**Kick-off: claw hammer multitool**

Campers and drivers want one small tool for tent pegs, loose boards and roadside repairs. We will make a pocket claw hammer that also works as pliers and carries fold-out tools. Plan for 60,000 a year.

**Size.** Closed, at most 180 mm long, 95 mm across the head and 32 mm thick over everything. Mass at most 450 g.

**Hammer.** A flat striking face at least 15 mm across. The claw takes nails with shanks up to 4 mm and stands a pull of 800 N.

**Pliers.** The tips open at least 12 mm. The jaws stand a 300 N squeeze at the end of the grip on nuts, pipe and flat work. They cut 1.6 mm soft steel wire with no more than 150 N by hand. They open by themselves, and closing them takes 5 to 20 N at the end of the grip over the whole stroke. They must lock shut for hammering and release without a tool.

**Fold-out tools.**
- A knife reaching at least 55 mm beyond the handle
- A wood saw with a file
- A crown-cap opener
- A PH1 cross driver
- A 5.5 x 0.8 mm flat driver
- A spanner for M4, M5 and M6 nuts (7, 8 and 10 mm across flats)

Knife and saw must carry 4 Nm in use and the spanner 4.5 Nm. Each tool opens alone, and none may fall open while hammering.

**Environment.** Outdoors, often wet and gritty. The owner wipes and oils it now and then.

**Our shop.** We are a cutlery and pocket-tool maker. Assembly is by hand in simple nests. The toolroom is small and every new die loads it, so repeat pieces where you can.

**Design reasoning**

**One head, two jobs**

The thickness limit settles the layout. A solid hammer head with separate pliers folding out of the handle is the obvious choice. But pliers about 9 mm thick, laid beside the other tools, would take a handle that already measures 28 mm over its fasteners to 37 mm, against 32 allowed. End to end, 44 mm jaws and a 70 mm knife need 114 mm, and the handle has about 100.

So I split the hammer head down its middle and let the halves be the jaws. The claw half is fixed to the handle by two rivets. The hammer half turns on one of them and runs on into a curved lever beside the handle. A blow on the face drives the moving jaw against the fixed one, so the flats carry it and the lock does not.

I take the plier pivot as datum. The head rises 44 mm above it and the lever ends about 110 mm below, so the ratio at the tips is 110/44 = 2.5. The lever opens 18° from its latched position, until its shoulder meets the claw jaw's heel. That puts the tips about 14 mm apart.

**Loads at the rivets**

A 300 N squeeze at 110 mm is 33 Nm. The jaw rivet sits 9 mm to the claw side and 16 mm above the pivot, so it sees up to 33/0.016 = 2.1 kN. At 3 mm diameter in double shear that is 2,060/14.1 = 146 MPa. Drawn 304 wire that yields at 450 MPa has a shear yield near 260.

The nail pull is slightly milder. A 4 mm nail wedges far out in the claw's slot, so 800 N acts about 37 mm from the middle of the rivets, which is 30 Nm. Over their 18.4 mm spacing, with the direct load added, this gives at most 2.0 kN on a rivet.

With work in the toothed mouth, 27 mm up, the pivot carries about 2.4 kN from both jaws together. Spread over 9 mm between plates centred 10.5 mm apart, this bends the 4.4 mm journal to about 430 MPa. Annealed 420 would yield, so the journal is induction-hardened to 45 HRC. The 3.5 mm tail stays soft so that it can be spun over.

**Jaws and cutter**

The jaws are 420 stainless at 50 HRC, 9 mm thick. I choose investment casting. Forging would leave the teeth, the hammer's neck and the claw slot to be milled on 60,000 pairs. Casting gives them directly, at the price of one slide in the die for the slot. The half-lap is then milled, the holes reamed, and the sides and cutter ground after hardening.

Ordinary pinching cutter edges would be knocked together by every hammer blow. Mine lie in the face of the lap and pass each other by 0.4 mm, like shears. A 1.6 mm wire has 2.0 mm² of section; at about 320 MPa in shear it parts at 640 N. At the cutter's outer end, 21 mm from the pivot, that is 640 × 21/110, or about 122 N by hand.

**Holding the lever shut, and pushing it out**

A torsion spring of 1.5 mm wire sits on a post between the plates, and its long leg slides on the lever. A sliding catch inside the butt has no room, because the tools fill the space between the plates. So the lock is a bail of 1.2 mm spring strip, turning on the tools' axle and swinging over the lever's tip. The spring holds the tip against the crossbar, behind a 0.5 mm lip. Squeezing closes the lever another 0.6°, about 1.1 mm at the tip, and frees it. A wave washer brakes the bail so that it stays where it is put.

**Four tools in 11.7 mm**

Knife, saw and opener are 2 mm thick. The cross driver needs a 4 mm tang. With three 0.5 mm dividers the stack is 11.5 mm, and a brass bush 11.7 mm long keeps the plates apart, so the tools turn unclamped. The flat driver and the spanner share the opener's blade, and the file shares the saw's.

Making the jaws 11.7 mm thick as well would allow flat plates, but it would put 30% more thickness into the two heaviest pieces. Instead each 1.5 mm plate steps in by 1.35 mm above the wood. The progressive die forms the step.

Each tool is a slip joint. Its tang has two flats, and a backspring rocking on a dowel presses on them. One backspring blank, 2 mm thick, serves every tool, with two side by side behind the cross driver. One divider blank serves all three gaps. So eight pieces come from two dies, which spares the toolroom, though each flat tool still needs a die of its own. An open tool's shoulder stops on the end of its backspring, about 8 mm from the axle, so 4.5 Nm puts 560 N there. Cutting force pushes the tool into that stop.

Knife, saw and opener are blanked from 420 sheet, hardened, and ground last. The cross driver is investment cast, since its round shank and winged tip do not come from sheet. The scales are rosewood, 3.2 mm thick, routed from strip, stained and varnished. Dowels, scale screws and the wave washer are bought to standard sizes.

**Building it by hand**

The rear plate lies in a nest with three dowels and the bush. Opener, saw, cross driver and knife go on with their dividers and slack backsprings, then the jaws, the lever spring, the post and the front plate. The jaw rivet is set tight, the pivot rivet spun and the post flared. Only then does the fourth dowel go in, behind a tapered pilot, and load all five backsprings at once. Nobody has to hold a sprung stack together. Scales, bail, axle, washer and end screw follow.

**Check against the brief**

- **Length, head, thickness:** met, at 160, 83 and 28.0 mm against 180, 95 and 32, the last over the axle head and end screw.
- **Mass:** I estimate under 400 g; to be weighed.
- **Striking face:** met, 17.6 mm flat against 15, on a 20 mm poll.
- **Claw:** the rivets stand the 800 N pull by calculation. The prongs, 2.5 mm thick each beside a 4 mm shank, must still be worked out, for bending and for the nail's wedging. The slot widens from 1.2 to about 4.5 mm, so a 4 mm shank enters but wedges only about 3 mm inside the claw's tip. Its hold there is to be tested.
- **Jaw opening:** met, about 14 mm against 12.
- **300 N squeeze:** met by calculation. The lever sees about 330 MPa where it is thinnest (300 N × 41 mm on a section about 5.3 × 9 mm with rounded outer edges); hardened 420 yields above 1,000.
- **Wire:** met by calculation, about 122 N at the worst place plus 5.5 N for the spring, against 150. A stronger spring may add up to 20 N, so the cut must be measured with it.
- **Spring force:** missed. Near shut the spring pushes the lever with about 8 N, 76 mm from the pivot, which is about 5.5 N at the end. Fully open, only 6° of its 38° wind-up is left, and that is about 1 N. The jaws still open, but weakly. Before release the spring must keep far more wind-up when open, at a safe latched stress, and it may need more room.
- **Lock and release:** release is met, without a tool. Locking while hammering is missed: a blow can close the same 0.6° that frees the bail, and then only the washer's friction holds it. Before release the bail needs a detent that holds it through a blow yet yields to a thumb; its force has to be found by test.
- **Knife reach:** met, 62 mm against 55. The sharpened edge is only 50 mm of that.
- **4 and 4.5 Nm:** met by calculation for knife and saw, but only toward the stop. There, 560 N acting 1.5 mm off the middle of the backspring arm's thinnest 2.9 × 2 mm gives about 400 MPa, and 4 Nm on the saw's 8.7 × 1.5 mm about 210. For the spanner, the nut's push on the 2.4 mm webs is still to be worked out. To turn a nut the other way, the user turns the tool over.
- **Saw, file and cap opener:** to be tested in use.
- **Each tool opens alone:** met. Each has its own nail catch, and no two share a backspring.
- **Drivers and nuts:** met in size, as the tips have the sizes asked for and each hexagon is 0.2 mm over its nut. On a bare nut in a wide flat face, the handle lets the spanner reach only the top 1 mm or so, and that only to loosen it. Turned over to tighten, it does not reach such a nut at all. That misses the brief, and a cranked blade would not fold into its 2 mm layer. So before the opener's die is ordered I ask the buyer: is a spanner for nuts that stand clear enough?
- **Tools staying shut while hammering:** to be tested. Each flat tool is held with an estimated 0.19 Nm, and the cross driver, with two springs, with twice that.
- **Wet use:** to be tested. The lever spring is blackened spring steel and will rust if never oiled, so the stronger one should be stainless. Grit is to be tried too: if it jams the tools, their 0.025 mm of side play must grow.

There is no positive lock on the tools, and about 4 N on the back of an open blade's tip folds it. That can shut it on the fingers. Slip-joint pocket knives do without a lock, but they need a firmer snap than this, so before release the backsprings must press much harder. How hard is to be settled by trial, as a fingernail must still open the cross driver against two of them. The model still has the weak backsprings and lever spring, and its bail still lacks the detent.

Two other weak spots stay open. The 0.6° that frees the bail leaves a gap of nearly 0.5 mm at the latched jaw tips, which a blow closes unless the hand is already squeezing. The detent must replace the lip, so that the latched flats can meet. The cutter is for soft wire only: at its root, 9.5 mm from the pivot, the ratio reaches 11.6, and a full squeeze on hard wire would put 3.5 kN on the edges. If they prove too weak for that, the cutter must start farther out.

design.py (build123d, millimetres) builds the pieces and their assembly, and ends with product, the parts list, where each made piece names the folder of its shop programs. Its other words: bodies: what moves as one, the first standing still; joins: how the copies of a body hold; joints: a tree, each at 0 in the pose drawn; after: joints that move first; holds_by: the pair that keeps a setting, or hand, or load; stops: copies that meet at the end of a range; followers: pushed along until they touch; springs: their two ends; order: each copy with the way it comes from, and how far; show: about six seconds of the product at work; stands: false if it is held, hung or bolted down; flexes: a piece that bends as the hinge; yearly: how many are made in a year; spec: the ratings, loads, sizes and flows of such a product; aside: pushed off its place meanwhile.

FILE: design.py
"""Claw hammer multitool with plier head. Flat pieces lie in XY with +Z to the front; their origin is the plier pivot, or the axle."""
from math import cos, radians, sin, sqrt, tan

from build123d import *


# Jaws, from the plier pivot
JAW_T, PLAY, SHAFT_PLAY = 9, 0.025, 0.1  # thickness, play beside and in each piece that turns
HUB_R, LAP_R, LAP_GAP, LAP_FILLET = 9, 9.5, 0.02, 0.5  # half-lap joint, whose faces run on into the cutter
HEEL_R, HEEL_ANGLE, OPENING = 14, 179, 18  # the claw jaw's heel stops the open lever
SQUEEZE = 0.6  # degrees that the latched lever can still close, to free the latch
HEAD_TOP, EDGE_R, LEVER_EDGE_R = 44, 0.7, 2
OVAL_Y, OVAL_A, OVAL_B = 27, 3.6, 6.7
OVAL_TEETH, OVAL_STEP, TOOTH_H = 9, 17, 0.6
SERRATIONS, SERRATION_PITCH, SERRATION_H = 7, 1.3, 0.35
CUTTER_FROM, CUTTER_TO, CUTTER_ANGLE, RELIEF_X, RELIEF_TO, RELIEF_W = 8.8, 21.5, 65, -2.3, 23, 10
BYPASS, BLADE_LIP = 0.2, 0.6  # each edge passes the middle, so that wire is sheared before the flats meet
CLAW_BACK = [(-6, HEAD_TOP), (-19, 42.3), (-28, 38.4), (-37, 30.5), (-42, 21.5), (-43.6, 15)]
CLAW_THROAT = [(-41.8, 14.5), (-39.5, 18), (-34.5, 23), (-28, 26.8), (-21.5, 28), (-16.5, 26.3), (-HEEL_R, 20)]
SLOT_ROOT, SLOT_ANGLE, SLOT_L, SLOT_W = (-29, 33), 230, 24, (1.2, 4.6)
POLL_Y, POLL_D, POLL_FROM, POLL_TO = 34, 20, 28, 39
POLL_EDGE_R, FLARE_FROM = 1.2, (23.5, 3.3)
WAIST = [(15.3, 15), (16, 11.8), (18.5, 8.2), (23, 6), (POLL_FROM, 8.5)]  # x and radius of the neck
CHEEK = [(15.9, 22), (14.7, 17), (13.3, 9), (11.7, 0), (7.5, -9)]
LEVER_ROOT = (-5, -13.5)
LEVER_BACK = [(-16.6, -8.3), (-20.5, -15), (-23.3, -23), (-24.7, -36), (-23.7, -53), (-22.9, -69), (-23.9, -85), (-25, -100)]
LEVER_TIP = [(-21.6, -110.6), (-20, -111.5), (-18.7, -110)]
SPRING_SEAT = (-18, -76)
LEVER_BELLY = [(-19, -100), (-18.7, -88), SPRING_SEAT, (-17.1, -60), (-16.8, -42), (-15.4, -26), (-12, -17.5)]

# Handle, from the plier pivot; corners are (x, y, radius)
BACK_X, FRONT_X, BUTT_Y, BUTT_R, NECK_Y = -12, (8.4, 10), -116, 4, -7  # the open edge leans out toward the butt
RIVET_AT, POST_AT, AXLE_AT = (-9, 16), (-1.7, -28.5), (-1, -108)
PLATE_T, SCALE_T = 1.5, 3.2
SCALE_EDGE_R, SCALE_INSET = 3, 0.4
STEP_AT, STEP_SLANT, STEP_ANGLE, STEP_R = (-1.5, -16), 17, 25, 2.3  # the plates step out along the top of the scales
NOTCH_Y, NOTCH_R, NOTCH_DEPTH = -57.5, 11, 4
PLATE_CORNERS = [(BACK_X, BUTT_Y, BUTT_R), (FRONT_X[1], BUTT_Y, BUTT_R), (FRONT_X[0], NECK_Y, 10), (11.9, 1.5, 15), (12.2, 9.6, 1),
                 (-3.5, 9.6, 5.5), (-3.5, 19.4, 1.5), (-13.7, 19.4, 1.5), (-13.7, -2, 30), (BACK_X, -23, 30)]
SCALE_CORNERS = [(BACK_X + SCALE_INSET, NECK_Y, 0), (BACK_X + SCALE_INSET, BUTT_Y, BUTT_R),
                 (FRONT_X[1] - SCALE_INSET, BUTT_Y, BUTT_R), (FRONT_X[0] - SCALE_INSET, NECK_Y, 0)]

# Fasteners; heads are (across, high)
AXLE_HEAD, PIVOT_HEAD, RIVET_HEAD, HEAD_RIM = (7.2, 1.8), (5.5, 1.5), (4.2, 1.2), 0.4
PIVOT_D, PIVOT_TAIL_D, RIVET_D = 4.5, 3.5, 3  # the blanks enter with play, and setting swells all but the pivot's journal to fill its hole
AXLE_D, AXLE_HOLE, BREAK = 5, 5.2, 0.3
AXLE_FLATS = 4.2  # key the axle in the rear plate while its screw is tightened
AXLE_MOUTH = (3.1, 0.7)  # clears the end screw's unthreaded neck, so that its head seats
BUSH_D, BUSH_PLAY = 7, 0.15  # the tools turn on a bush that keeps the plates apart, so that nothing clamps them
SCREW_D, SCREW_PITCH, SCREW_L, SCREW_HEAD, SCREW_SOCKET = 2, 0.4, 6, (3.8, 2), (1.5, 1.1)  # ISO 4762
SCREW_HOLE, SCREW_SINK = 2.2, 4.1
END_SCREW_D, END_PITCH, END_SCREW_L, END_SOCKET = 3, 0.5, 6, (2, 1.3)  # for a 2 mm hexagon key
POST_D, COLLAR_D, COLLAR_Z, POST_THREAD_L = 7, 10, -0.5, 5.5  # the collar keeps the coil square
SPIGOT_D, SPIGOT_FLARE, SPIGOT_MOUTH = 4.5, 0.5, (3, 1)  # the post's hollow ends are flared flush into the plates
PIN_D, PIN_L, PIN_HOLE, PIN_SINK = 4, 16, 4.1, (4.4, 0.8)  # dowels pass right through both plates and end in the scales
WASHER_D, WASHER_BORE, WASHER_T, WASHER_ROOM = 10, 5.3, 0.5, 0.9  # the room includes the scales' varnish; the curved washer, 1 mm high when free, is drawn flat

# Latch and lever spring
LATCH_T, LATCH_W, EYE_D, EYE_BLEND = 1.2, 3.2, 9.5, 6
LATCH_REACH, LATCH_KNEE, LATCH_TILT, LEDGE = 22, 13.5, 4, 2.5
LATCH_BAR, LATCH_R, EYE_HOLE, LATCH_SWING, LIP = 14.5, 4.8, 5.1, 230, 0.5
WIRE_D, LEG_ANGLE, LEG_L, LEG_TIP = 1.5, 17, 20, 5
LEG_BENDS = [(130, 13), (5, 28)]  # radius, degrees
COIL_R, COIL_PITCH, SHORT_LEG, LEG_PIN_X = 4.5, 1.6, 7.5, 5
LEG_Z = -1.4  # the long leg leaves the coil behind the middle, as the load leans it to the front
WIND_UP = 38  # degrees when latched, of which 6 are left with the jaws open

# Fold-out tools, shut, from the axle
TOOL_T, DRIVER_T, TOOL_L, SPINE_X, EDGE_X = 2, 4, 70, 10, -3
TANG, CAM_R, TANG_R, TANG_RELIEF, SHOULDER_Y = 6.1, 7.6, 1, 2, 5.5  # the flats fall away, so that the spring bears on a corner
KICK_FROM, KICK_Y, KICK_TO = 10, 15, 18  # the shut tools rest on a dowel here
NICK_W, NICK_DEPTH, KNIFE_NICK = 1.5, 0.6, (6.75, 50.5, 10)  # x, y and length
DRIVER_NICK, SAW_NICK = (8.65, 46.5, 6.5), (8.65, 54, 6.5)  # one after the other, above the knife's spine
KNIFE_SPINE = [(8.1, 43, 30), (8.1, 58, 20), (4.5, TOOL_L, 0)]
BLADE_FROM, BELLY_Y, BELLY_R, BLADE_ANGLE, BLADE_LAND = 20, 30, 115, 17, 0.04  # the shut edge clears the backspring's eye with all play taken up
SAW_X, SAW_FROM, SAW_TEETH, SAW_PITCH, SAW_H, SAW_RAKE = -0.7, 20, 15, 3, 2, 0.6  # the shut teeth clear that eye too
SAW_ANGLE, SAW_LAND, SAW_TAPER, TAPER_FROM = 50, 0.3, 2, 19  # teeth bevelled left and right in turn; both sides taper from their tips, to clear the kerf
FORK = [(SPINE_X, 60, 20), (9, TOOL_L, 0.6), (5.5, 65, 0.6), (2, TOOL_L, 0.6)]
FILE_FROM, FILE_TEETH, FILE_PITCH, FILE_L, FILE_DEPTH, FILE_SLANT = (5.6, 23), 25, 1, 6, 0.4, 25
OPENER_L, HEXAGONS = 74, [(10.2, 33.6), (8.2, 42.2), (7.2, 49.5)]  # for ISO 4032 nuts M6, M5 and M4; the last is also the nail catch
CAP_HOOK = [(4.3, 66.5, 3), (4.3, 57.5, 1.5), (-0.2, 57.5, 1), (-1.3, 62, 0.5), (-2.5, 62, 0.5), (EDGE_X, 58, 3)]
OPENER_BELLY, OPENER_NECK, WEB = [(EDGE_X, 44, 5), (-5, 37, 5), (-5, 30, 5), (EDGE_X, 23, 5)], 65, 2.4
FLAT_TIP_W, FLAT_TIP_T, FLAT_TIP_X, FLAT_TIP_L, FLAT_TIP_ANGLE = 5.5, 0.8, 4, 4, 6  # ISO 2380 tip 0.8 x 5.5
CROSS_D, CROSS_TIP_D, CROSS_ANGLE, CROSS_X, CROSS_ROOT, CROSS_L = 4.5, 1.27, 26.5, 5, 25, 68  # ISO 8764 tip PH1
FLUTE_W, FLUTE_ROOT, FLUTE_V, FLUTE_SLOPE, FLUTE_L, FLUTE_OUT = 1, 138, 92, 7, 6, 3  # its flutes, which leave wings 0.5 thick
NAIL_LUG = [(CROSS_X, 39, 0), (SPINE_X, 42.5, 2), (SPINE_X, 50.5, 1), (CROSS_X, 51, 0)]

# Backsprings and dividers, from the axle
FULCRUM_AT, SPRING_EYE_R, EYE_CLEAR = (-6.5, 54), 4.5, 0.4
SPRING_ARM = [(-TANG, 6, 2), (-8.1, 11, 5), (-8.1, 19, 50), (-6.2, FULCRUM_AT[1], 0)]  # inner face
TAIL_AT, TAIL_ANGLE, TAIL_W, TAIL_L = (-1.3, 71.5), 10, (2.6, 4.8), (2, 17)  # the dowel that the tail presses on; lengths past it and before it
PRELOAD = 0.7  # the spring is drawn free, its tail so far into that dowel
DIVIDER_T, DIVIDER_FRONT = 0.5, [(7.5, -7.5, 7), (7.5, 5, 7), (3, 18, 10), (-2.5, 58, 3.5)]

# Sizes and places that follow
TOOLS = ["Knife", "Cross driver", "Saw", "Opener"]  # front to rear
LAYERS = [TOOL_T, DIVIDER_T, DRIVER_T, DIVIDER_T, TOOL_T, DIVIDER_T, TOOL_T]
ROOM = sum(LAYERS) + PLAY * (len(LAYERS) + 1)
LAYER_Z = [ROOM / 2 - sum(LAYERS[:i]) - PLAY * (i + 1) - t / 2 for i, t in enumerate(LAYERS)]
KNIFE_Z, DRIVER_Z, SAW_Z, OPENER_Z = LAYER_Z[::2]
SPRINGS = [("Knife", KNIFE_Z), *[("Cross driver", DRIVER_Z + side * (TOOL_T + PLAY / 2) / 2) for side in (1, -1)], ("Saw", SAW_Z), ("Opener", OPENER_Z)]
LINER_Z = ROOM / 2 + PLATE_T
FACE_Z = LINER_Z + SCALE_T
AXLE_L = 2 * (FACE_Z + LATCH_T) + WASHER_ROOM
FLATS_L = AXLE_L - LATCH_T - FACE_Z - ROOM / 2 + 0.5
GRIP = JAW_T + 2 * PLATE_T
POST_END = [(SPIGOT_D / 2, ROOM / 2), (SPIGOT_D / 2, LINER_Z - SPIGOT_FLARE), (SPIGOT_D / 2 + SPIGOT_FLARE, LINER_Z)]
PIVOT_SHANK = [(PIVOT_D - SHAFT_PLAY, GRIP - PLATE_T), (PIVOT_TAIL_D, PLATE_T)]
CUTTER_W = JAW_T / 2 / tan(radians(CUTTER_ANGLE))
COIL_ANGLE = 2 * 360 + 90 - LEG_ANGLE
COIL_H = COIL_PITCH * COIL_ANGLE / 360
LEG_PIN_AT = (POST_AT[0] + LEG_PIN_X, POST_AT[1] + COIL_R + (WIRE_D + PIN_D) / 2)
KICK_AT, SPRING_BACK = (EDGE_X - PIN_D / 2, KICK_Y), BACK_X - AXLE_AT[0]
PINS = [LEG_PIN_AT, *[(AXLE_AT[0] + x, AXLE_AT[1] + y) for x, y in (KICK_AT, FULCRUM_AT, TAIL_AT)]]
CORNER_Y = sqrt((CAM_R - TANG_R) ** 2 - (TANG - TANG_R) ** 2)  # the arm on which the spring turns a tool home
NOTCH_AT = (sum(FRONT_X) / 2 - NOTCH_DEPTH + NOTCH_R, NOTCH_Y)
LATCH_PATH = [(EYE_D, FACE_Z), (-LATCH_KNEE, FACE_Z), (-LATCH_REACH, LATCH_BAR / 2)]  # inner face of one half
LATCH_PLACE = Pos(AXLE_AT) * Rot(Z=-LATCH_TILT)
STEP_PLACE = Pos(STEP_AT) * Rot(Z=STEP_SLANT)
UPRIGHT, FLIP = Pos(0, 0, -BUTT_Y) * Rot(X=90), Rot(X=180)


def polar(r, angle):
    return (r * cos(radians(angle)), r * sin(radians(angle)))


def outline(corners):
    """A face through corners (x, y, radius)."""
    with BuildSketch() as shape:
        with BuildLine():
            Polyline([c[:2] for c in corners], close=True)
        make_face()
        for x, y, r in corners:
            if r:
                fillet(shape.vertices().sort_by_distance((x, y, 0))[0], r)
    face = shape.face()
    return face if face.normal_at().Z > 0 else -face


def edges_along(part, curves):
    """The edges of both flat sides that follow these curves."""
    return [e for e in part.edges() if abs((e % 0.5).Z) < 0.01 and any(c.distance_to((*tuple(e @ 0.5)[:2], 0)) < 0.01 for c in curves)]


def cutter_bevel():
    """The wedge that is ground off the claw jaw's blade; the edge lies in the face of the lap."""
    with BuildPart() as wedge:
        with BuildSketch(Plane.XZ.offset(-CUTTER_FROM)):
            add(outline([(BYPASS - 2 * CUTTER_W, -JAW_T, 0), (HUB_R, -JAW_T, 0), (HUB_R, JAW_T, 0), (BYPASS + 2 * CUTTER_W, JAW_T, 0)]))
        extrude(amount=CUTTER_FROM - CUTTER_TO)
    return wedge.part


def lap(stock=0, floor=-LAP_GAP / 2):
    """The claw jaw's recesses for the other jaw's hub and blade."""
    with BuildPart() as hub:
        with BuildSketch(Plane.XY.offset(floor)):
            Circle(LAP_R - stock)
        extrude(amount=JAW_T)
        fillet(hub.edges().group_by(Axis.Z)[0], LAP_FILLET)
    with BuildPart() as blade:
        with BuildSketch(Pos(RELIEF_X + RELIEF_W / 2 + stock, RELIEF_TO / 2, floor)):
            SlotCenterToCenter(RELIEF_TO, RELIEF_W, rotation=90)
        extrude(amount=JAW_T)
        fillet(blade.edges().group_by(Axis.Z)[0], LAP_FILLET)
    return hub.part + blade.part


def blade_lip():
    """The metal past the middle from which a cutting edge is ground."""
    return outline([(-BLADE_LIP, 0, 0), (BLADE_LIP, 0, 0), (BLADE_LIP, CUTTER_TO, 0), (-BLADE_LIP, CUTTER_TO, 0)])


def mouth():
    """What is taken from the claw jaw's gripping face: toothed hollow and serrations."""
    teeth = []
    for i in range(2 * OVAL_TEETH + 1):
        c, s = polar(1, i * OVAL_STEP / 2)
        h = TOOTH_H * (i % 2)
        teeth.append((-(OVAL_A - h) * s, OVAL_Y + (OVAL_B - h) * c, 0))
    with BuildPart() as room:
        with BuildSketch():
            add(outline([*teeth, (1, teeth[-1][1], 0), (1, teeth[0][1], 0)]))
            with Locations([(0, HEAD_TOP - SERRATION_PITCH * (i + 1)) for i in range(SERRATIONS)]):
                RegularPolygon(SERRATION_H, 4)
        extrude(amount=JAW_T, both=True)
    return room.part


def onto_hammer_jaw(shape):
    return Rot(Z=-SQUEEZE) * Rot(Y=180) * shape


def nail_slot():
    root, end = (w / 2 for w in SLOT_W)
    with BuildPart() as slot:
        with BuildSketch(Plane(origin=SLOT_ROOT, x_dir=(*polar(1, SLOT_ANGLE), 0), z_dir=(*polar(1, SLOT_ANGLE + 90), 0))):
            add(outline([(0, -root, 0), (SLOT_L, -end, 0), (SLOT_L, end, 0), (0, root, 0)]))
        extrude(amount=JAW_T, both=True)
    return slot.part


def make_claw_jaw(machined=True):
    with BuildPart() as jaw:
        with BuildSketch():
            with BuildLine():
                top = Line((0, HEAD_TOP), CLAW_BACK[0])
                back = Spline(CLAW_BACK, tangents=[(-1, 0), (-0.15, -1)])
                throat = Spline(CLAW_THROAT, tangents=[(0.4, 1), (0, -1)])
                Line(CLAW_BACK[-1], CLAW_THROAT[0])
                Polyline(CLAW_THROAT[-1], polar(HEEL_R, HEEL_ANGLE), (0, 0), (0, HEAD_TOP))
            make_face()
            Circle(HUB_R)
            add(blade_lip())
        extrude(amount=JAW_T / 2, both=True)
        fillet(edges_along(jaw, [top, back, throat]), EDGE_R)
        add([mouth(), nail_slot()], mode=Mode.SUBTRACT)
        if machined:
            add([cutter_bevel(), lap()], mode=Mode.SUBTRACT)
            Hole(PIVOT_D / 2)
            with Locations(RIVET_AT):
                Hole(RIVET_D / 2)
    return jaw.part


def make_hammer_jaw(machined=True):
    shoulder, tip = polar(HEEL_R, HEEL_ANGLE + OPENING), polar(HEAD_TOP, 90 - SQUEEZE)
    half, r, poll_axis = LATCH_W / 2, POLL_D / 2, Axis((0, POLL_Y, 0), (1, 0, 0))
    ledge = half + (LATCH_REACH + LEDGE) * radians(SQUEEZE)  # the latch lies under this ledge, behind a low lip
    notch = [(LATCH_PLACE * Pos(-LATCH_REACH - u, v)).position for u, v in [(LEDGE, ledge), (0, ledge), (0, -half - 0.2), (LIP, -half - 0.2 - LIP)]]
    with BuildPart() as jaw:
        with BuildSketch():
            with BuildLine():
                top = Line(tip, (POLL_FROM, HEAD_TOP))
                Polyline(top @ 1, (POLL_FROM, CHEEK[0][1]), CHEEK[0])
                cheek = Spline(CHEEK)
                Polyline(CHEEK[-1], LEVER_ROOT, LEVER_BELLY[-1])
                Spline(LEVER_TIP[-1], *LEVER_BELLY)
                Spline(notch[-1], *LEVER_TIP)
                Polyline(notch)
                root, end = Line(shoulder, LEVER_BACK[0]), Line(LEVER_BACK[-1], notch[0])
                back = Spline(LEVER_BACK, tangents=[root % 1, end % 0])
                Polyline(shoulder, (0, 0), tip)
            make_face()
            Circle(HUB_R)
            add(Rot(Z=-SQUEEZE) * blade_lip())
        extrude(amount=JAW_T / 2 - PLAY, both=True)
        fillet(edges_along(jaw, [root, back, end]), LEVER_EDGE_R)
        fillet(edges_along(jaw, [top, cheek]), EDGE_R)
        with BuildSketch(Pos(0, POLL_Y)):  # neck
            with BuildLine():
                Spline(WAIST)
                Polyline(WAIST[-1], (POLL_TO, r), (POLL_TO, WAIST[0][1]), WAIST[0])
            make_face()
        revolve(axis=poll_axis, mode=Mode.SUBTRACT)
        with BuildSketch(Pos(0, POLL_Y)):  # poll
            add(outline([(FLARE_FROM[0], 0, 0), (*FLARE_FROM, 0), (POLL_FROM, r, EDGE_R), (POLL_TO, r, POLL_EDGE_R), (POLL_TO, 0, 0)]))
        revolve(axis=poll_axis)
        add(onto_hammer_jaw(mouth()), mode=Mode.SUBTRACT)
        if machined:
            add([onto_hammer_jaw(cutter_bevel()), onto_hammer_jaw(lap())], mode=Mode.SUBTRACT)
            Hole(PIVOT_D / 2)
    return jaw.part


def plate_holes(side):
    """(diameter, place). The rear plate takes the pivot rivet's thinner tail."""
    return [(PIVOT_D if side > 0 else PIVOT_TAIL_D, (0, 0)), (RIVET_D, RIVET_AT), *[(PIN_HOLE, p) for p in PINS]]


def axle_hole(side):
    with BuildSketch() as shape:
        with Locations(AXLE_AT):
            Circle(AXLE_D / 2)
            if side < 0:
                Rectangle(2 * AXLE_D, AXLE_FLATS + SHAFT_PLAY, mode=Mode.INTERSECT)
    return shape.face()


def plate_outline():
    with BuildSketch() as shape:
        add(outline(PLATE_CORNERS))
        with Locations(NOTCH_AT):
            Circle(NOTCH_R, mode=Mode.SUBTRACT)
        fillet(shape.vertices().sort_by_distance((*NOTCH_AT, 0))[:2], 1)
    return shape.face()


def make_plate(side):
    """side: 1 the front plate, -1 the rear."""
    k, run = tan(radians(STEP_ANGLE / 2)), (ROOM - JAW_T) / 2 / tan(radians(STEP_ANGLE))
    inner, outer, big = STEP_R * k, (STEP_R + PLATE_T) * k, STEP_R + PLATE_T
    section = [(-120, ROOM / 2, 0), (inner, ROOM / 2, STEP_R), (inner + run, JAW_T / 2, big), (60, JAW_T / 2, 0),
               (60, GRIP / 2, 0), (outer + run, GRIP / 2, STEP_R), (outer, LINER_Z, big), (-120, LINER_Z, 0)]
    with BuildPart() as plate:
        with BuildSketch(STEP_PLACE * Plane.YZ.location):
            add(outline([(u, side * z, r) for u, z, r in section]))
        extrude(amount=60, both=True)
        with BuildSketch():
            add(plate_outline())
            for d, at in plate_holes(side):
                with Locations(at):
                    Circle(d / 2, mode=Mode.SUBTRACT)
            add(axle_hole(side), mode=Mode.SUBTRACT)
        extrude(amount=FACE_Z, both=True, mode=Mode.INTERSECT)
        with Locations(Plane((*POST_AT, side * LINER_Z), z_dir=(0, 0, side))):
            CounterSinkHole(SPIGOT_D / 2, SPIGOT_D / 2 + SPIGOT_FLARE, counter_sink_angle=90)
    return plate.part


def make_scale(side):
    with BuildPart() as wood:
        with BuildSketch():
            add(outline(SCALE_CORNERS))
        extrude(amount=SCALE_T)
        fillet(wood.edges().group_by(Axis.Z)[-1].sort_by(Axis.Y)[:-1], SCALE_EDGE_R)
        split(bisect_by=Plane(STEP_PLACE * Plane.XZ.location))
        with Locations(NOTCH_AT):
            Hole(NOTCH_R)
        with Locations(AXLE_AT):
            Hole(AXLE_HOLE / 2)
        with Locations((*POST_AT, SCALE_T)):
            CounterBoreHole(SCREW_HOLE / 2, SCREW_SINK / 2, SCREW_HEAD[1])
        with Locations([Pos(p) * FLIP for p in PINS]):
            Hole(PIN_SINK[0] / 2, PIN_SINK[1])
    return wood.part if side > 0 else wood.part.mirror(Plane.XY)

def eye_outline():
    """One eye of the latch, with its arm toward -X."""
    with BuildSketch() as eye:
        Circle(EYE_D / 2)
        Rectangle(LATCH_REACH + LATCH_T, LATCH_W, align=(Align.MAX, Align.CENTER))
        fillet(eye.vertices().filter_by(lambda v: -EYE_D < v.X < 0 and abs(abs(v.Y) - LATCH_W / 2) < 0.01), EYE_BLEND)
    return eye.face()

def make_latch():
    with BuildPart() as latch:
        with BuildSketch(Plane.XZ):
            inside = [(x, z, LATCH_R if x < 0 else 0) for x, z in [*LATCH_PATH, *[(x, -z) for x, z in LATCH_PATH[::-1]]]]
            add(outline(inside))
            offset(amount=LATCH_T)
            add(outline(inside), mode=Mode.SUBTRACT)
        extrude(amount=EYE_D, both=True)
        with BuildSketch():
            add(eye_outline())
            Circle(EYE_HOLE / 2, mode=Mode.SUBTRACT)
        extrude(amount=2 * FACE_Z, both=True, mode=Mode.INTERSECT)
    return latch.part


def long_leg():
    with BuildLine() as path:
        leg = PolarLine(polar(COIL_R, 180 - LEG_ANGLE), LEG_L, 270 - LEG_ANGLE)
        for r, angle in LEG_BENDS:
            leg = JernArc(leg @ 1, leg % 1, r, angle)
        Line(leg @ 1, leg @ 1 + (leg % 1) * LEG_TIP)
    return path.wire()


def make_lever_spring():
    short_leg = Line((SHORT_LEG, COIL_R, -COIL_H), (0, COIL_R, -COIL_H))
    run_in = 4  # degrees that the coil runs into each leg
    rise = COIL_PITCH * run_in / 360
    coil = Pos(Z=-COIL_H - rise) * Rot(Z=90 - run_in) * Helix(COIL_PITCH, COIL_H + 2 * rise, COIL_R)
    leg = long_leg()
    with BuildPart() as spring:
        for path in (coil, short_leg, leg):
            with BuildSketch(Plane(path @ 0, z_dir=path % 0)):
                Circle(WIRE_D / 2)
            sweep(path=path, is_frenet=path is coil)
    return spring.part


def backspring_outline():
    """An arm whose face bears on the tang and whose end stops the open tool, an eye, and a tail."""
    (tip, root), (past, before) = TAIL_W, TAIL_L
    with BuildSketch() as shape:
        add(outline([(SPRING_BACK, FULCRUM_AT[1], 0), (SPRING_BACK, -SHOULDER_Y, 1), (-TANG, -SHOULDER_Y, 1), *SPRING_ARM]))
        with Locations(Pos(TAIL_AT) * Rot(Z=-TAIL_ANGLE) * Pos(PRELOAD - PIN_D / 2, 0)):
            add(outline([(0, -before, 0), (0, past, 1), (-tip, past, 1), (-root, -before, 0)]))
        with Locations(FULCRUM_AT):
            Circle(SPRING_EYE_R)
        fillet(shape.vertices().filter_by(lambda v: 1 < abs(v.Y - FULCRUM_AT[1]) <= SPRING_EYE_R + 0.01), 4)
    return shape.face()


def make_backspring():
    with BuildPart() as spring:
        extrude(backspring_outline(), amount=TOOL_T / 2, both=True)
        with Locations(FULCRUM_AT):
            Hole(PIN_HOLE / 2)
    return spring.part


def divider_outline():
    return outline([(SPRING_BACK, DIVIDER_FRONT[-1][1], 4), (SPRING_BACK, DIVIDER_FRONT[0][1], BUTT_R), *DIVIDER_FRONT])


def make_divider():
    with BuildPart() as divider:
        extrude(divider_outline(), amount=DIVIDER_T / 2, both=True)
        Hole(BUSH_D / 2)
        with Locations(KICK_AT, FULCRUM_AT):
            Hole(PIN_HOLE / 2)
    return divider.part


def tool_outline(corners):
    """A tool on its tang, which is a round cam with a corner for shut and a corner for open, a kick and a shoulder. Corners run from the spine round to the edge."""
    low, high = [TANG - (CORNER_Y + y) * tan(radians(TANG_RELIEF)) for y in (-CAM_R, SHOULDER_Y)]
    with BuildSketch() as shape:
        add(outline([(EDGE_X, KICK_FROM, 3), (-high, SHOULDER_Y, 3), (-low, -CAM_R, 0), (low, -CAM_R, 0), (high, SHOULDER_Y, 1), (SPINE_X, SHOULDER_Y, 1), *corners]))
        with BuildSketch(mode=Mode.SUBTRACT):
            Rectangle(3 * CAM_R, 2 * CAM_R, align=(Align.CENTER, Align.MAX))
            Circle(CAM_R, mode=Mode.SUBTRACT)
        fillet(shape.vertices().filter_by(lambda v: -CAM_R + 1 < v.Y < -1), TANG_R)
    return shape.face()


def tool_blank(face, t=TOOL_T):
    with BuildPart() as blank:
        extrude(face, amount=t / 2, both=True)
        Hole(BUSH_D / 2)
    return blank.part


def nick(size, z):
    x, y, length = size
    with BuildPart() as groove:
        with BuildSketch(Pos(x, y, z - NICK_DEPTH)):
            SlotOverall(length, NICK_W, rotation=90)
        extrude(amount=TOOL_T)
    return groove.part


def knife_edge():
    with BuildLine() as edge:
        Line((EDGE_X, BLADE_FROM), (EDGE_X, BELLY_Y))
        JernArc((EDGE_X, BELLY_Y), (0, 1), BELLY_R, -22)
    return edge.wire()


def knife_outline():
    with BuildSketch() as shape:
        add(tool_outline([*KNIFE_SPINE, (EDGE_X, TOOL_L, 0)]))
        with BuildSketch(mode=Mode.SUBTRACT):
            with Locations((EDGE_X, BELLY_Y)):
                Rectangle(BELLY_R, BELLY_R, align=(Align.MIN, Align.MIN))
            with Locations((EDGE_X + BELLY_R, BELLY_Y)):
                Circle(BELLY_R, mode=Mode.SUBTRACT)
    return shape.face()


def bevel_section(angle, z, side):
    """What grinding takes from one side of a tool, in section; the edge lies at x = 0, at height z."""
    reach = (TOOL_T - side * z) / tan(radians(angle))
    return outline([(-1, z, 0), (0, z, 0), (reach, side * TOOL_T, 0), (-1, side * TOOL_T, 0)])


def make_knife():
    with BuildPart() as knife:
        add(tool_blank(knife_outline()))
        for side in (1, -1):
            with BuildSketch(Pos(EDGE_X, BLADE_FROM) * Plane.XZ.location):
                add(bevel_section(BLADE_ANGLE, side * BLADE_LAND / 2, side))
            sweep(path=knife_edge(), mode=Mode.SUBTRACT)
        add(nick(KNIFE_NICK, TOOL_T / 2), mode=Mode.SUBTRACT)
    return knife.part


def saw_outline():
    gullet = SAW_X + SAW_H
    teeth = [c for i in range(SAW_TEETH) for c in ((gullet, SAW_FROM + i * SAW_PITCH, 0.3), (SAW_X, SAW_FROM + i * SAW_PITCH + SAW_RAKE, 0.1))]
    return tool_outline([*FORK, (gullet, SAW_FROM + SAW_TEETH * SAW_PITCH, 0), *teeth[::-1], (gullet, KICK_TO, 1), (EDGE_X, KICK_TO, 1)])


def saw_side(x):
    """Half the thickness of the tapered blade."""
    return TOOL_T / 2 - (x - SAW_X) * tan(radians(SAW_TAPER))


def make_saw():
    with BuildPart() as saw:
        add(tool_blank(saw_outline()))
        for side in (1, -1):
            with BuildSketch(Pos(SPINE_X, TAPER_FROM) * Rot(Z=180) * Plane.XZ.location):
                add(bevel_section(SAW_TAPER, side * saw_side(SPINE_X), side))
            extrude(amount=TOOL_L, mode=Mode.SUBTRACT)
        for i in range(SAW_TEETH):
            side = (-1) ** i
            with BuildSketch(Pos(SAW_X, SAW_FROM + i * SAW_PITCH) * Plane.XZ.location):
                add(bevel_section(SAW_ANGLE, side * (SAW_LAND - TOOL_T / 2), side))
            extrude(amount=-SAW_PITCH, mode=Mode.SUBTRACT)
        add(nick(SAW_NICK, saw_side(SAW_NICK[0])), mode=Mode.SUBTRACT)
        with BuildSketch(Pos(*FILE_FROM, saw_side(FILE_FROM[0]) + 0.02) * Rot(Y=SAW_TAPER)):  # file teeth
            with Locations([(0, i * FILE_PITCH) for i in range(FILE_TEETH)]):
                SlotCenterToCenter(FILE_L, 2 * FILE_DEPTH + 0.08, rotation=FILE_SLANT)
        extrude(amount=-FILE_DEPTH - 0.02, taper=45, mode=Mode.SUBTRACT)
    return saw.part


def opener_outline():
    left, right, root = FLAT_TIP_X - FLAT_TIP_W / 2, FLAT_TIP_X + FLAT_TIP_W / 2, OPENER_L - FLAT_TIP_L
    with BuildSketch() as shape:
        add(tool_outline([(SPINE_X, OPENER_NECK, 5), (right, root, 3), (right, OPENER_L, 0), (left, OPENER_L, 0), (left, root, 1), *CAP_HOOK, *OPENER_BELLY]))
        with Locations(FULCRUM_AT):
            Circle(SPRING_EYE_R + EYE_CLEAR, mode=Mode.SUBTRACT)
    return shape.face()


def spanner():
    """The hexagons run into one stepped opening."""
    with BuildSketch() as opening:
        for across, y in HEXAGONS:
            with Locations((SPINE_X - WEB - across / 2, y)):
                RegularPolygon(across / 2, 6, major_radius=False, rotation=30)
    return opening.face()


def make_opener():
    with BuildPart() as opener:
        add(tool_blank(opener_outline()))
        extrude(spanner(), amount=TOOL_T, both=True, mode=Mode.SUBTRACT)
        for side in (1, -1):
            with BuildSketch(Pos(0, OPENER_L) * Rot(Z=-90) * Plane.XZ.location):
                add(bevel_section(FLAT_TIP_ANGLE, side * FLAT_TIP_T / 2, side))
            extrude(amount=SPINE_X, both=True, mode=Mode.SUBTRACT)
    return opener.part


def make_cross_driver(machined=True):
    r, root, half = CROSS_D / 2, CROSS_ROOT, FLUTE_W / 2
    cone = (CROSS_D - CROSS_TIP_D) / 2 / tan(radians(CROSS_ANGLE))
    knee, (far, wide) = half / tan(radians(FLUTE_ROOT / 2)), polar(CROSS_D, FLUTE_V / 2)
    flute = outline([(0, 0, 0), (knee, -half, 0), (knee + far, -half - wide, 0), (knee + far, half + wide, 0), (knee, half, 0)])
    floor = [(back, CROSS_TIP_D / 2 + back * tan(radians(FLUTE_SLOPE))) for back in (-1, FLUTE_L)] + [(FLUTE_L + FLUTE_OUT, r + 0.1)]
    with BuildPart() as driver:
        with BuildSketch():
            add(tool_outline([(SPINE_X, 11, 3), (CROSS_X + r + 0.3, root, 0), (CROSS_X - r - 0.3, root, 0), (EDGE_X, KICK_TO, 2)]))
        extrude(amount=DRIVER_T / 2, both=True)
        with BuildSketch(Pos(CROSS_X, 0)):
            add(outline([(0, root - 5, 0), (1.5, root - 5, 0), (r, root - 2, 0), (r, CROSS_L - cone, 0), (CROSS_TIP_D / 2, CROSS_L, 0), (0, CROSS_L, 0)]))
        revolve(axis=Axis((CROSS_X, 0, 0), (0, 1, 0)))
        for turn in range(45, 360, 90):
            for back, out in floor:
                with BuildSketch(Pos(CROSS_X, CROSS_L - back) * Rot(Y=turn) * Pos(out, 0) * Plane.XZ.location):
                    add(flute)
            loft(ruled=True, mode=Mode.SUBTRACT)
        extrude(outline(NAIL_LUG), amount=TOOL_T / 2, both=True)
        add(nick(DRIVER_NICK, TOOL_T / 2), mode=Mode.SUBTRACT)
        if machined:
            Hole(BUSH_D / 2)
    return driver.part


def pin_piece(head, shank, tail_head=None):
    """A domed head on z = 0 and, below it, lengths of shank (diameter, length); a rivet ends in a second head."""
    def dome(size, z, way):
        rim = Line((size[0] / 2, z), (size[0] / 2, z + way * HEAD_RIM))
        TangentArc((0, z + way * size[1]), rim @ 1, tangent=(1, 0))

    points, z = [(head[0] / 2, 0)], 0
    for d, length in shank:
        points += [(d / 2, z), (d / 2, z - length)]
        z -= length
    with BuildPart() as pin:
        with BuildSketch(Plane.XZ):
            with BuildLine():
                dome(head, 0, 1)
                Polyline(*points, (tail_head[0] / 2 if tail_head else 0, z))
                if tail_head:
                    dome(tail_head, z, -1)
                Line((0, head[1]), (0, z - (tail_head[1] if tail_head else 0)))
            make_face()
        revolve(axis=Axis.Z)
    return pin.part


def make_pivot_rivet():
    return pin_piece(PIVOT_HEAD, PIVOT_SHANK, PIVOT_HEAD)


def make_jaw_rivet():
    return pin_piece(RIVET_HEAD, [(RIVET_D, GRIP)], RIVET_HEAD)


def make_axle():
    with BuildPart() as axle:
        add(pin_piece(AXLE_HEAD, [(AXLE_D - SHAFT_PLAY, AXLE_L)]))
        chamfer(axle.edges().sort_by(Axis.Z)[0], BREAK)
        with Locations(Plane(origin=(0, 0, -AXLE_L), z_dir=(0, 0, -1))):
            CounterBoreHole(END_SCREW_D / 2, AXLE_MOUTH[0] / 2, AXLE_MOUTH[1], END_SCREW_L + 1)
            Hole((END_SCREW_D - END_PITCH) / 2, END_SCREW_L + 3)
        with BuildSketch(Plane.XY.offset(-AXLE_L)):
            Circle(AXLE_D)
            Rectangle(2 * AXLE_D, AXLE_FLATS, mode=Mode.SUBTRACT)
        extrude(amount=FLATS_L, mode=Mode.SUBTRACT)
    return axle.part


def make_bush():
    with BuildPart() as bush:
        Cylinder((BUSH_D - BUSH_PLAY) / 2, ROOM)
        Hole(AXLE_D / 2)
    return bush.part


def make_end_screw():
    with BuildPart() as screw:
        add(pin_piece(AXLE_HEAD, [(END_SCREW_D, END_SCREW_L)]))
        with BuildSketch(Plane.XY.offset(AXLE_HEAD[1])):
            RegularPolygon(END_SOCKET[0] / 2, 6, major_radius=False)
        extrude(amount=-END_SOCKET[1], mode=Mode.SUBTRACT)
    return screw.part


def make_post(end=POST_END):
    """end: (radius, z) of a spigot, from its shoulder outward."""
    r, top = POST_D / 2, end[-1][1]
    side = [*[(x, -z) for x, z in end[::-1]], (r, -ROOM / 2), (r, COLLAR_Z), (COLLAR_D / 2, COLLAR_Z), (COLLAR_D / 2, ROOM / 2), *end]
    with BuildPart() as post:
        with BuildSketch(Plane.XZ):
            add(outline([(x, z, 0) for x, z in [(0, -top), *side, (0, top)]]))
        revolve(axis=Axis.Z)
        Hole((SCREW_D - SCREW_PITCH) / 2)
        with Locations(Pos(Z=top), FLIP * Pos(Z=top)):
            CounterBoreHole(SCREW_D / 2, SPIGOT_MOUTH[0] / 2, SPIGOT_MOUTH[1] + top - LINER_Z, POST_THREAD_L + top - LINER_Z)
    return post.part


def make_scale_screw():
    with BuildPart() as screw:
        Cylinder(SCREW_HEAD[0] / 2, SCREW_HEAD[1], align=(Align.CENTER, Align.CENTER, Align.MIN))
        fillet(screw.edges().sort_by(Axis.Z)[-1], 0.2)
        Cylinder(SCREW_D / 2, SCREW_L, align=(Align.CENTER, Align.CENTER, Align.MAX))
        with BuildSketch(Plane.XY.offset(SCREW_HEAD[1])):
            RegularPolygon(SCREW_SOCKET[0] / 2, 6, major_radius=False)
        extrude(amount=-SCREW_SOCKET[1], mode=Mode.SUBTRACT)
    return screw.part


def make_dowel():
    with BuildPart() as dowel:
        Cylinder(PIN_D / 2, PIN_L, align=(Align.CENTER, Align.CENTER, Align.MIN))
        chamfer(dowel.edges().filter_by(GeomType.CIRCLE), BREAK)
    return dowel.part


def make_wave_washer():
    with BuildPart() as washer:
        Cylinder(WASHER_D / 2, WASHER_T, align=(Align.CENTER, Align.CENTER, Align.MIN))
        Hole(WASHER_BORE / 2)
    return washer.part


def at(xy=(0, 0), z=0):
    return UPRIGHT * Pos(*xy, z)


def spot(xy=(0, 0), z=0):
    return list(at(xy, z).position)


if __name__ == "__main__":
    backspring, divider, dowel, scale_screw = make_backspring(), make_divider(), make_dowel(), make_scale_screw()
    assembly = Compound(children=[
        at() * make_plate(-1),  # Rear plate-1
        at() * make_plate(1),  # Front plate-1
        at() * make_claw_jaw(),  # Claw jaw-1
        at() * make_hammer_jaw(),  # Hammer jaw-1
        at(z=GRIP / 2) * make_pivot_rivet(),  # Pivot rivet-1
        at(RIVET_AT, GRIP / 2) * make_jaw_rivet(),  # Jaw rivet-1
        at(POST_AT) * make_post(),  # Post-1
        at(POST_AT, LEG_Z) * make_lever_spring(),  # Lever spring-1
        *[at(xy, -PIN_L / 2) * dowel for xy in PINS],  # Dowel
        at(AXLE_AT) * make_bush(),  # Bush-1
        *[at(AXLE_AT, z) * backspring for _, z in SPRINGS],  # Backspring
        *[at(AXLE_AT, z) * divider for z in LAYER_Z[1::2]],  # Divider
        at(AXLE_AT, KNIFE_Z) * make_knife(),  # Knife-1
        at(AXLE_AT, DRIVER_Z) * make_cross_driver(),  # Cross driver-1
        at(AXLE_AT, OPENER_Z) * make_opener(),  # Opener-1
        at(AXLE_AT, SAW_Z) * make_saw(),  # Saw-1
        at(z=LINER_Z) * make_scale(1),  # Front scale-1
        at(z=-LINER_Z) * make_scale(-1),  # Rear scale-1
        at(POST_AT, FACE_Z - SCREW_HEAD[1]) * scale_screw,  # Scale screw, thread lock-1
        at(POST_AT, SCREW_HEAD[1] - FACE_Z) * FLIP * scale_screw,  # Scale screw, thread lock-2
        UPRIGHT * LATCH_PLACE * make_latch(),  # Latch-1
        at(AXLE_AT, FACE_Z + LATCH_T) * make_axle(),  # Axle-1
        at(AXLE_AT, -FACE_Z - LATCH_T) * FLIP * make_wave_washer(),  # Wave washer-1
        at(AXLE_AT, -FACE_Z - LATCH_T - WASHER_ROOM) * FLIP * make_end_screw(),  # End screw, thread lock-1
    ])

BLADE_STEEL, STAINLESS, SPRING_STRIP, BUSH_BRASS = "stainless steel 420", "stainless steel 304", "stainless spring steel 301", "brass C360"
FRONT, REAR = [0, -1, 0], [0, 1, 0]
BACKSPRINGS = {f"Backspring-{n}": t for n, (t, _) in enumerate(SPRINGS, 1)}
BACKSPRING_OF = {t: spring for spring, t in BACKSPRINGS.items()}


def made(folder, material, finish="stainless steel", **more):
    return {"folder": folder, "material": material, "finish": finish, **more}


def put(*copies, way=FRONT):
    return {"put": list(copies), "from": way, "travel": 40}


product = {
    "name": "Claw hammer multitool with pliers",
    "yearly": 60000,
    "pieces": {
        "Rear plate": made("rear_plate", BLADE_STEEL),
        "Front plate": made("front_plate", BLADE_STEEL),
        "Claw jaw": made("claw_jaw", BLADE_STEEL),
        "Hammer jaw": made("hammer_jaw", BLADE_STEEL),
        "Pivot rivet": made("pivot_rivet", BLADE_STEEL, set=True),
        "Jaw rivet": made("jaw_rivet", STAINLESS, set=True),  # drawn wire that yields at 450 MPa or more, named by its grade alone
        "Post": made("post", STAINLESS, set=True),
        "Bush": made("bush", BUSH_BRASS, "brass"),
        "Lever spring": made("lever_spring", "spring steel", "blackened steel", flexible=True),
        "Backspring": made("backspring", BLADE_STEEL),
        "Divider": made("divider", STAINLESS),
        "Knife": made("knife", BLADE_STEEL),
        "Cross driver": made("cross_driver", BLADE_STEEL),
        "Opener": made("opener", BLADE_STEEL),
        "Saw": made("saw", BLADE_STEEL),
        "Front scale": made("front_scale", "rosewood", "#8e1c10 varnish"),  # both scales are stained red under clear varnish
        "Rear scale": made("rear_scale", "rosewood", "#8e1c10 varnish"),
        "Latch": made("latch", SPRING_STRIP),
        "Axle": made("axle", STAINLESS, threads=[{"male": False, "d": END_SCREW_D, "pitch": END_PITCH, "from": [0, 0, AXLE_MOUTH[1] - AXLE_L], "to": [0, 0, END_SCREW_L + 1 - AXLE_L]}]),
        "End screw, thread lock": made("end_screw", STAINLESS, threads=[{"male": True, "d": END_SCREW_D, "pitch": END_PITCH, "from": [0, 0, -END_SCREW_L], "to": [0, 0, -END_PITCH]}]),
        "Scale screw, thread lock": {"bought": f"ISO4762 M{SCREW_D}x{SCREW_L}", "finish": "stainless steel"},
        "Dowel": {"bought": f"hardened dowel pin ISO 8734 {PIN_D} x {PIN_L} C1", "finish": "stainless steel", "material": BLADE_STEEL},
        "Wave washer": {"bought": "DIN137 M5", "finish": "stainless steel"},
    },
    "bodies": {"frame": ["Rear plate-1"], "lever": ["Hammer jaw-1"], "latch": ["Latch-1"], **{t.lower(): [f"{t}-1"] for t in TOOLS}, **{s.lower(): [s] for s in BACKSPRINGS}},
    "joins": [["Pivot rivet-1", "Rear plate-1", "stake"], ["Jaw rivet-1", "Rear plate-1", "stake"], ["Post-1", "Rear plate-1", "stake"], ["Post-1", "Front plate-1", "stake"]],

    "joints": [
        {"name": "lever", "type": "hinge", "on": "frame", "moves": "lever", "at": spot(), "axis": REAR, "range": [-SQUEEZE, OPENING], "after": {"latch": 70}},
        {"name": "latch", "type": "hinge", "on": "frame", "moves": "latch", "at": spot(AXLE_AT), "axis": FRONT, "range": [0, LATCH_SWING], "after": {"lever": -SQUEEZE}, "holds_by": ["Wave washer-1", "Latch-1"]},
        *[{"name": t.lower(), "type": "hinge", "on": "frame", "moves": t.lower(), "at": spot(AXLE_AT), "axis": REAR, "range": [0, 180],
           "holds_by": [BACKSPRING_OF[t], f"{t}-1"]} for t in TOOLS],
        *[{"name": s.lower(), "type": "hinge", "on": "frame", "moves": s.lower(), "at": spot(PINS[2]), "axis": REAR, "range": [0, 1.6], "flexes": s} for s in BACKSPRINGS],
    ],
    "followers": [{"joint": s.lower(), "between": [s, f"{t}-1"], "toward": -1} for s, t in BACKSPRINGS.items()],
    "stops": [
        {"joint": "lever", "at": -SQUEEZE, "between": ["Hammer jaw-1", "Claw jaw-1"]},
        {"joint": "lever", "at": OPENING, "between": ["Hammer jaw-1", "Claw jaw-1"]},
        {"joint": "latch", "at": 0, "between": ["Latch-1", "Hammer jaw-1"]},
        {"joint": "latch", "at": LATCH_SWING, "between": ["Latch-1", "Front scale-1"]},
        *[{"joint": t.lower(), "at": end, "between": [f"{t}-1", stop]} for t in TOOLS for end, stop in ((0, "Dowel-2"), (180, BACKSPRING_OF[t]))],
    ],
    "springs": [{"copy": "Lever spring-1", "from": ["frame", spot((POST_AT[0] + SHORT_LEG, POST_AT[1] + COIL_R), LEG_Z - COIL_H)], "to": ["lever", spot(SPRING_SEAT, LEG_Z)]}],
    "order": [  # the frame is stacked with the backsprings slack; the last dowel goes in once it is riveted, and loads them
        put("Rear plate-1"), put("Dowel-1", "Dowel-2", "Dowel-3", "Bush-1"),
        put("Backspring-5"), put("Opener-1"), put("Divider-3"), put("Backspring-4"), put("Saw-1"), put("Divider-2"),
        put("Backspring-3"), put("Backspring-2"), put("Cross driver-1"), put("Divider-1"), put("Backspring-1"), put("Knife-1"),
        put("Claw jaw-1"), put("Hammer jaw-1"), put("Lever spring-1"), put("Post-1"), put("Front plate-1"), put("Jaw rivet-1"), put("Pivot rivet-1"),
        {**put("Dowel-4"), "aside": {s: [-PRELOAD - SHAFT_PLAY, 0, 0] for s in BACKSPRINGS}},  # a tapered pilot goes ahead of it and pushes the tails back
        put("Rear scale-1", way=REAR), put("Scale screw, thread lock-2", way=REAR), put("Front scale-1"), put("Scale screw, thread lock-1"),  # nipped to 0.05 Nm: they hold only the wood
        put("Latch-1", way=[-1, 0, 0]), put("Axle-1"), put("Wave washer-1", way=REAR), put("End screw, thread lock-1", way=REAR),
    ],
    "show": [
        {"move": {"lever": -SQUEEZE}, "seconds": 0.2}, {"move": {"latch": 70}, "seconds": 0.6},
        {"move": {"lever": OPENING}, "seconds": 0.8}, {"move": {"lever": -SQUEEZE}, "seconds": 0.8},
        {"move": {"latch": 0}, "seconds": 0.6}, {"move": {"lever": 0}, "seconds": 0.2},
        {"move": {"knife": 180, "saw": 45}, "seconds": 1.3}, {"move": {"saw": 90, "cross driver": 135, "opener": 45}, "seconds": 1.3},
    ],
    "stands": False,
    "spec": {
        "size": [83, None, 160], "grams": 365, "use": "hand tool, outdoor",
        "loads": [{"joint": "lever", "newtons": 300},  # a hard grip, cutting wire
                  {"on": "Claw jaw-1", "newtons": 800, "way": [0, 0, 1], "at": spot(SLOT_ROOT)},  # pulling a nail
                  {"joint": "knife", "newton_metres": 4}, {"joint": "opener", "newton_metres": 4.5}],  # whittling, and turning an M6 nut
    },
}
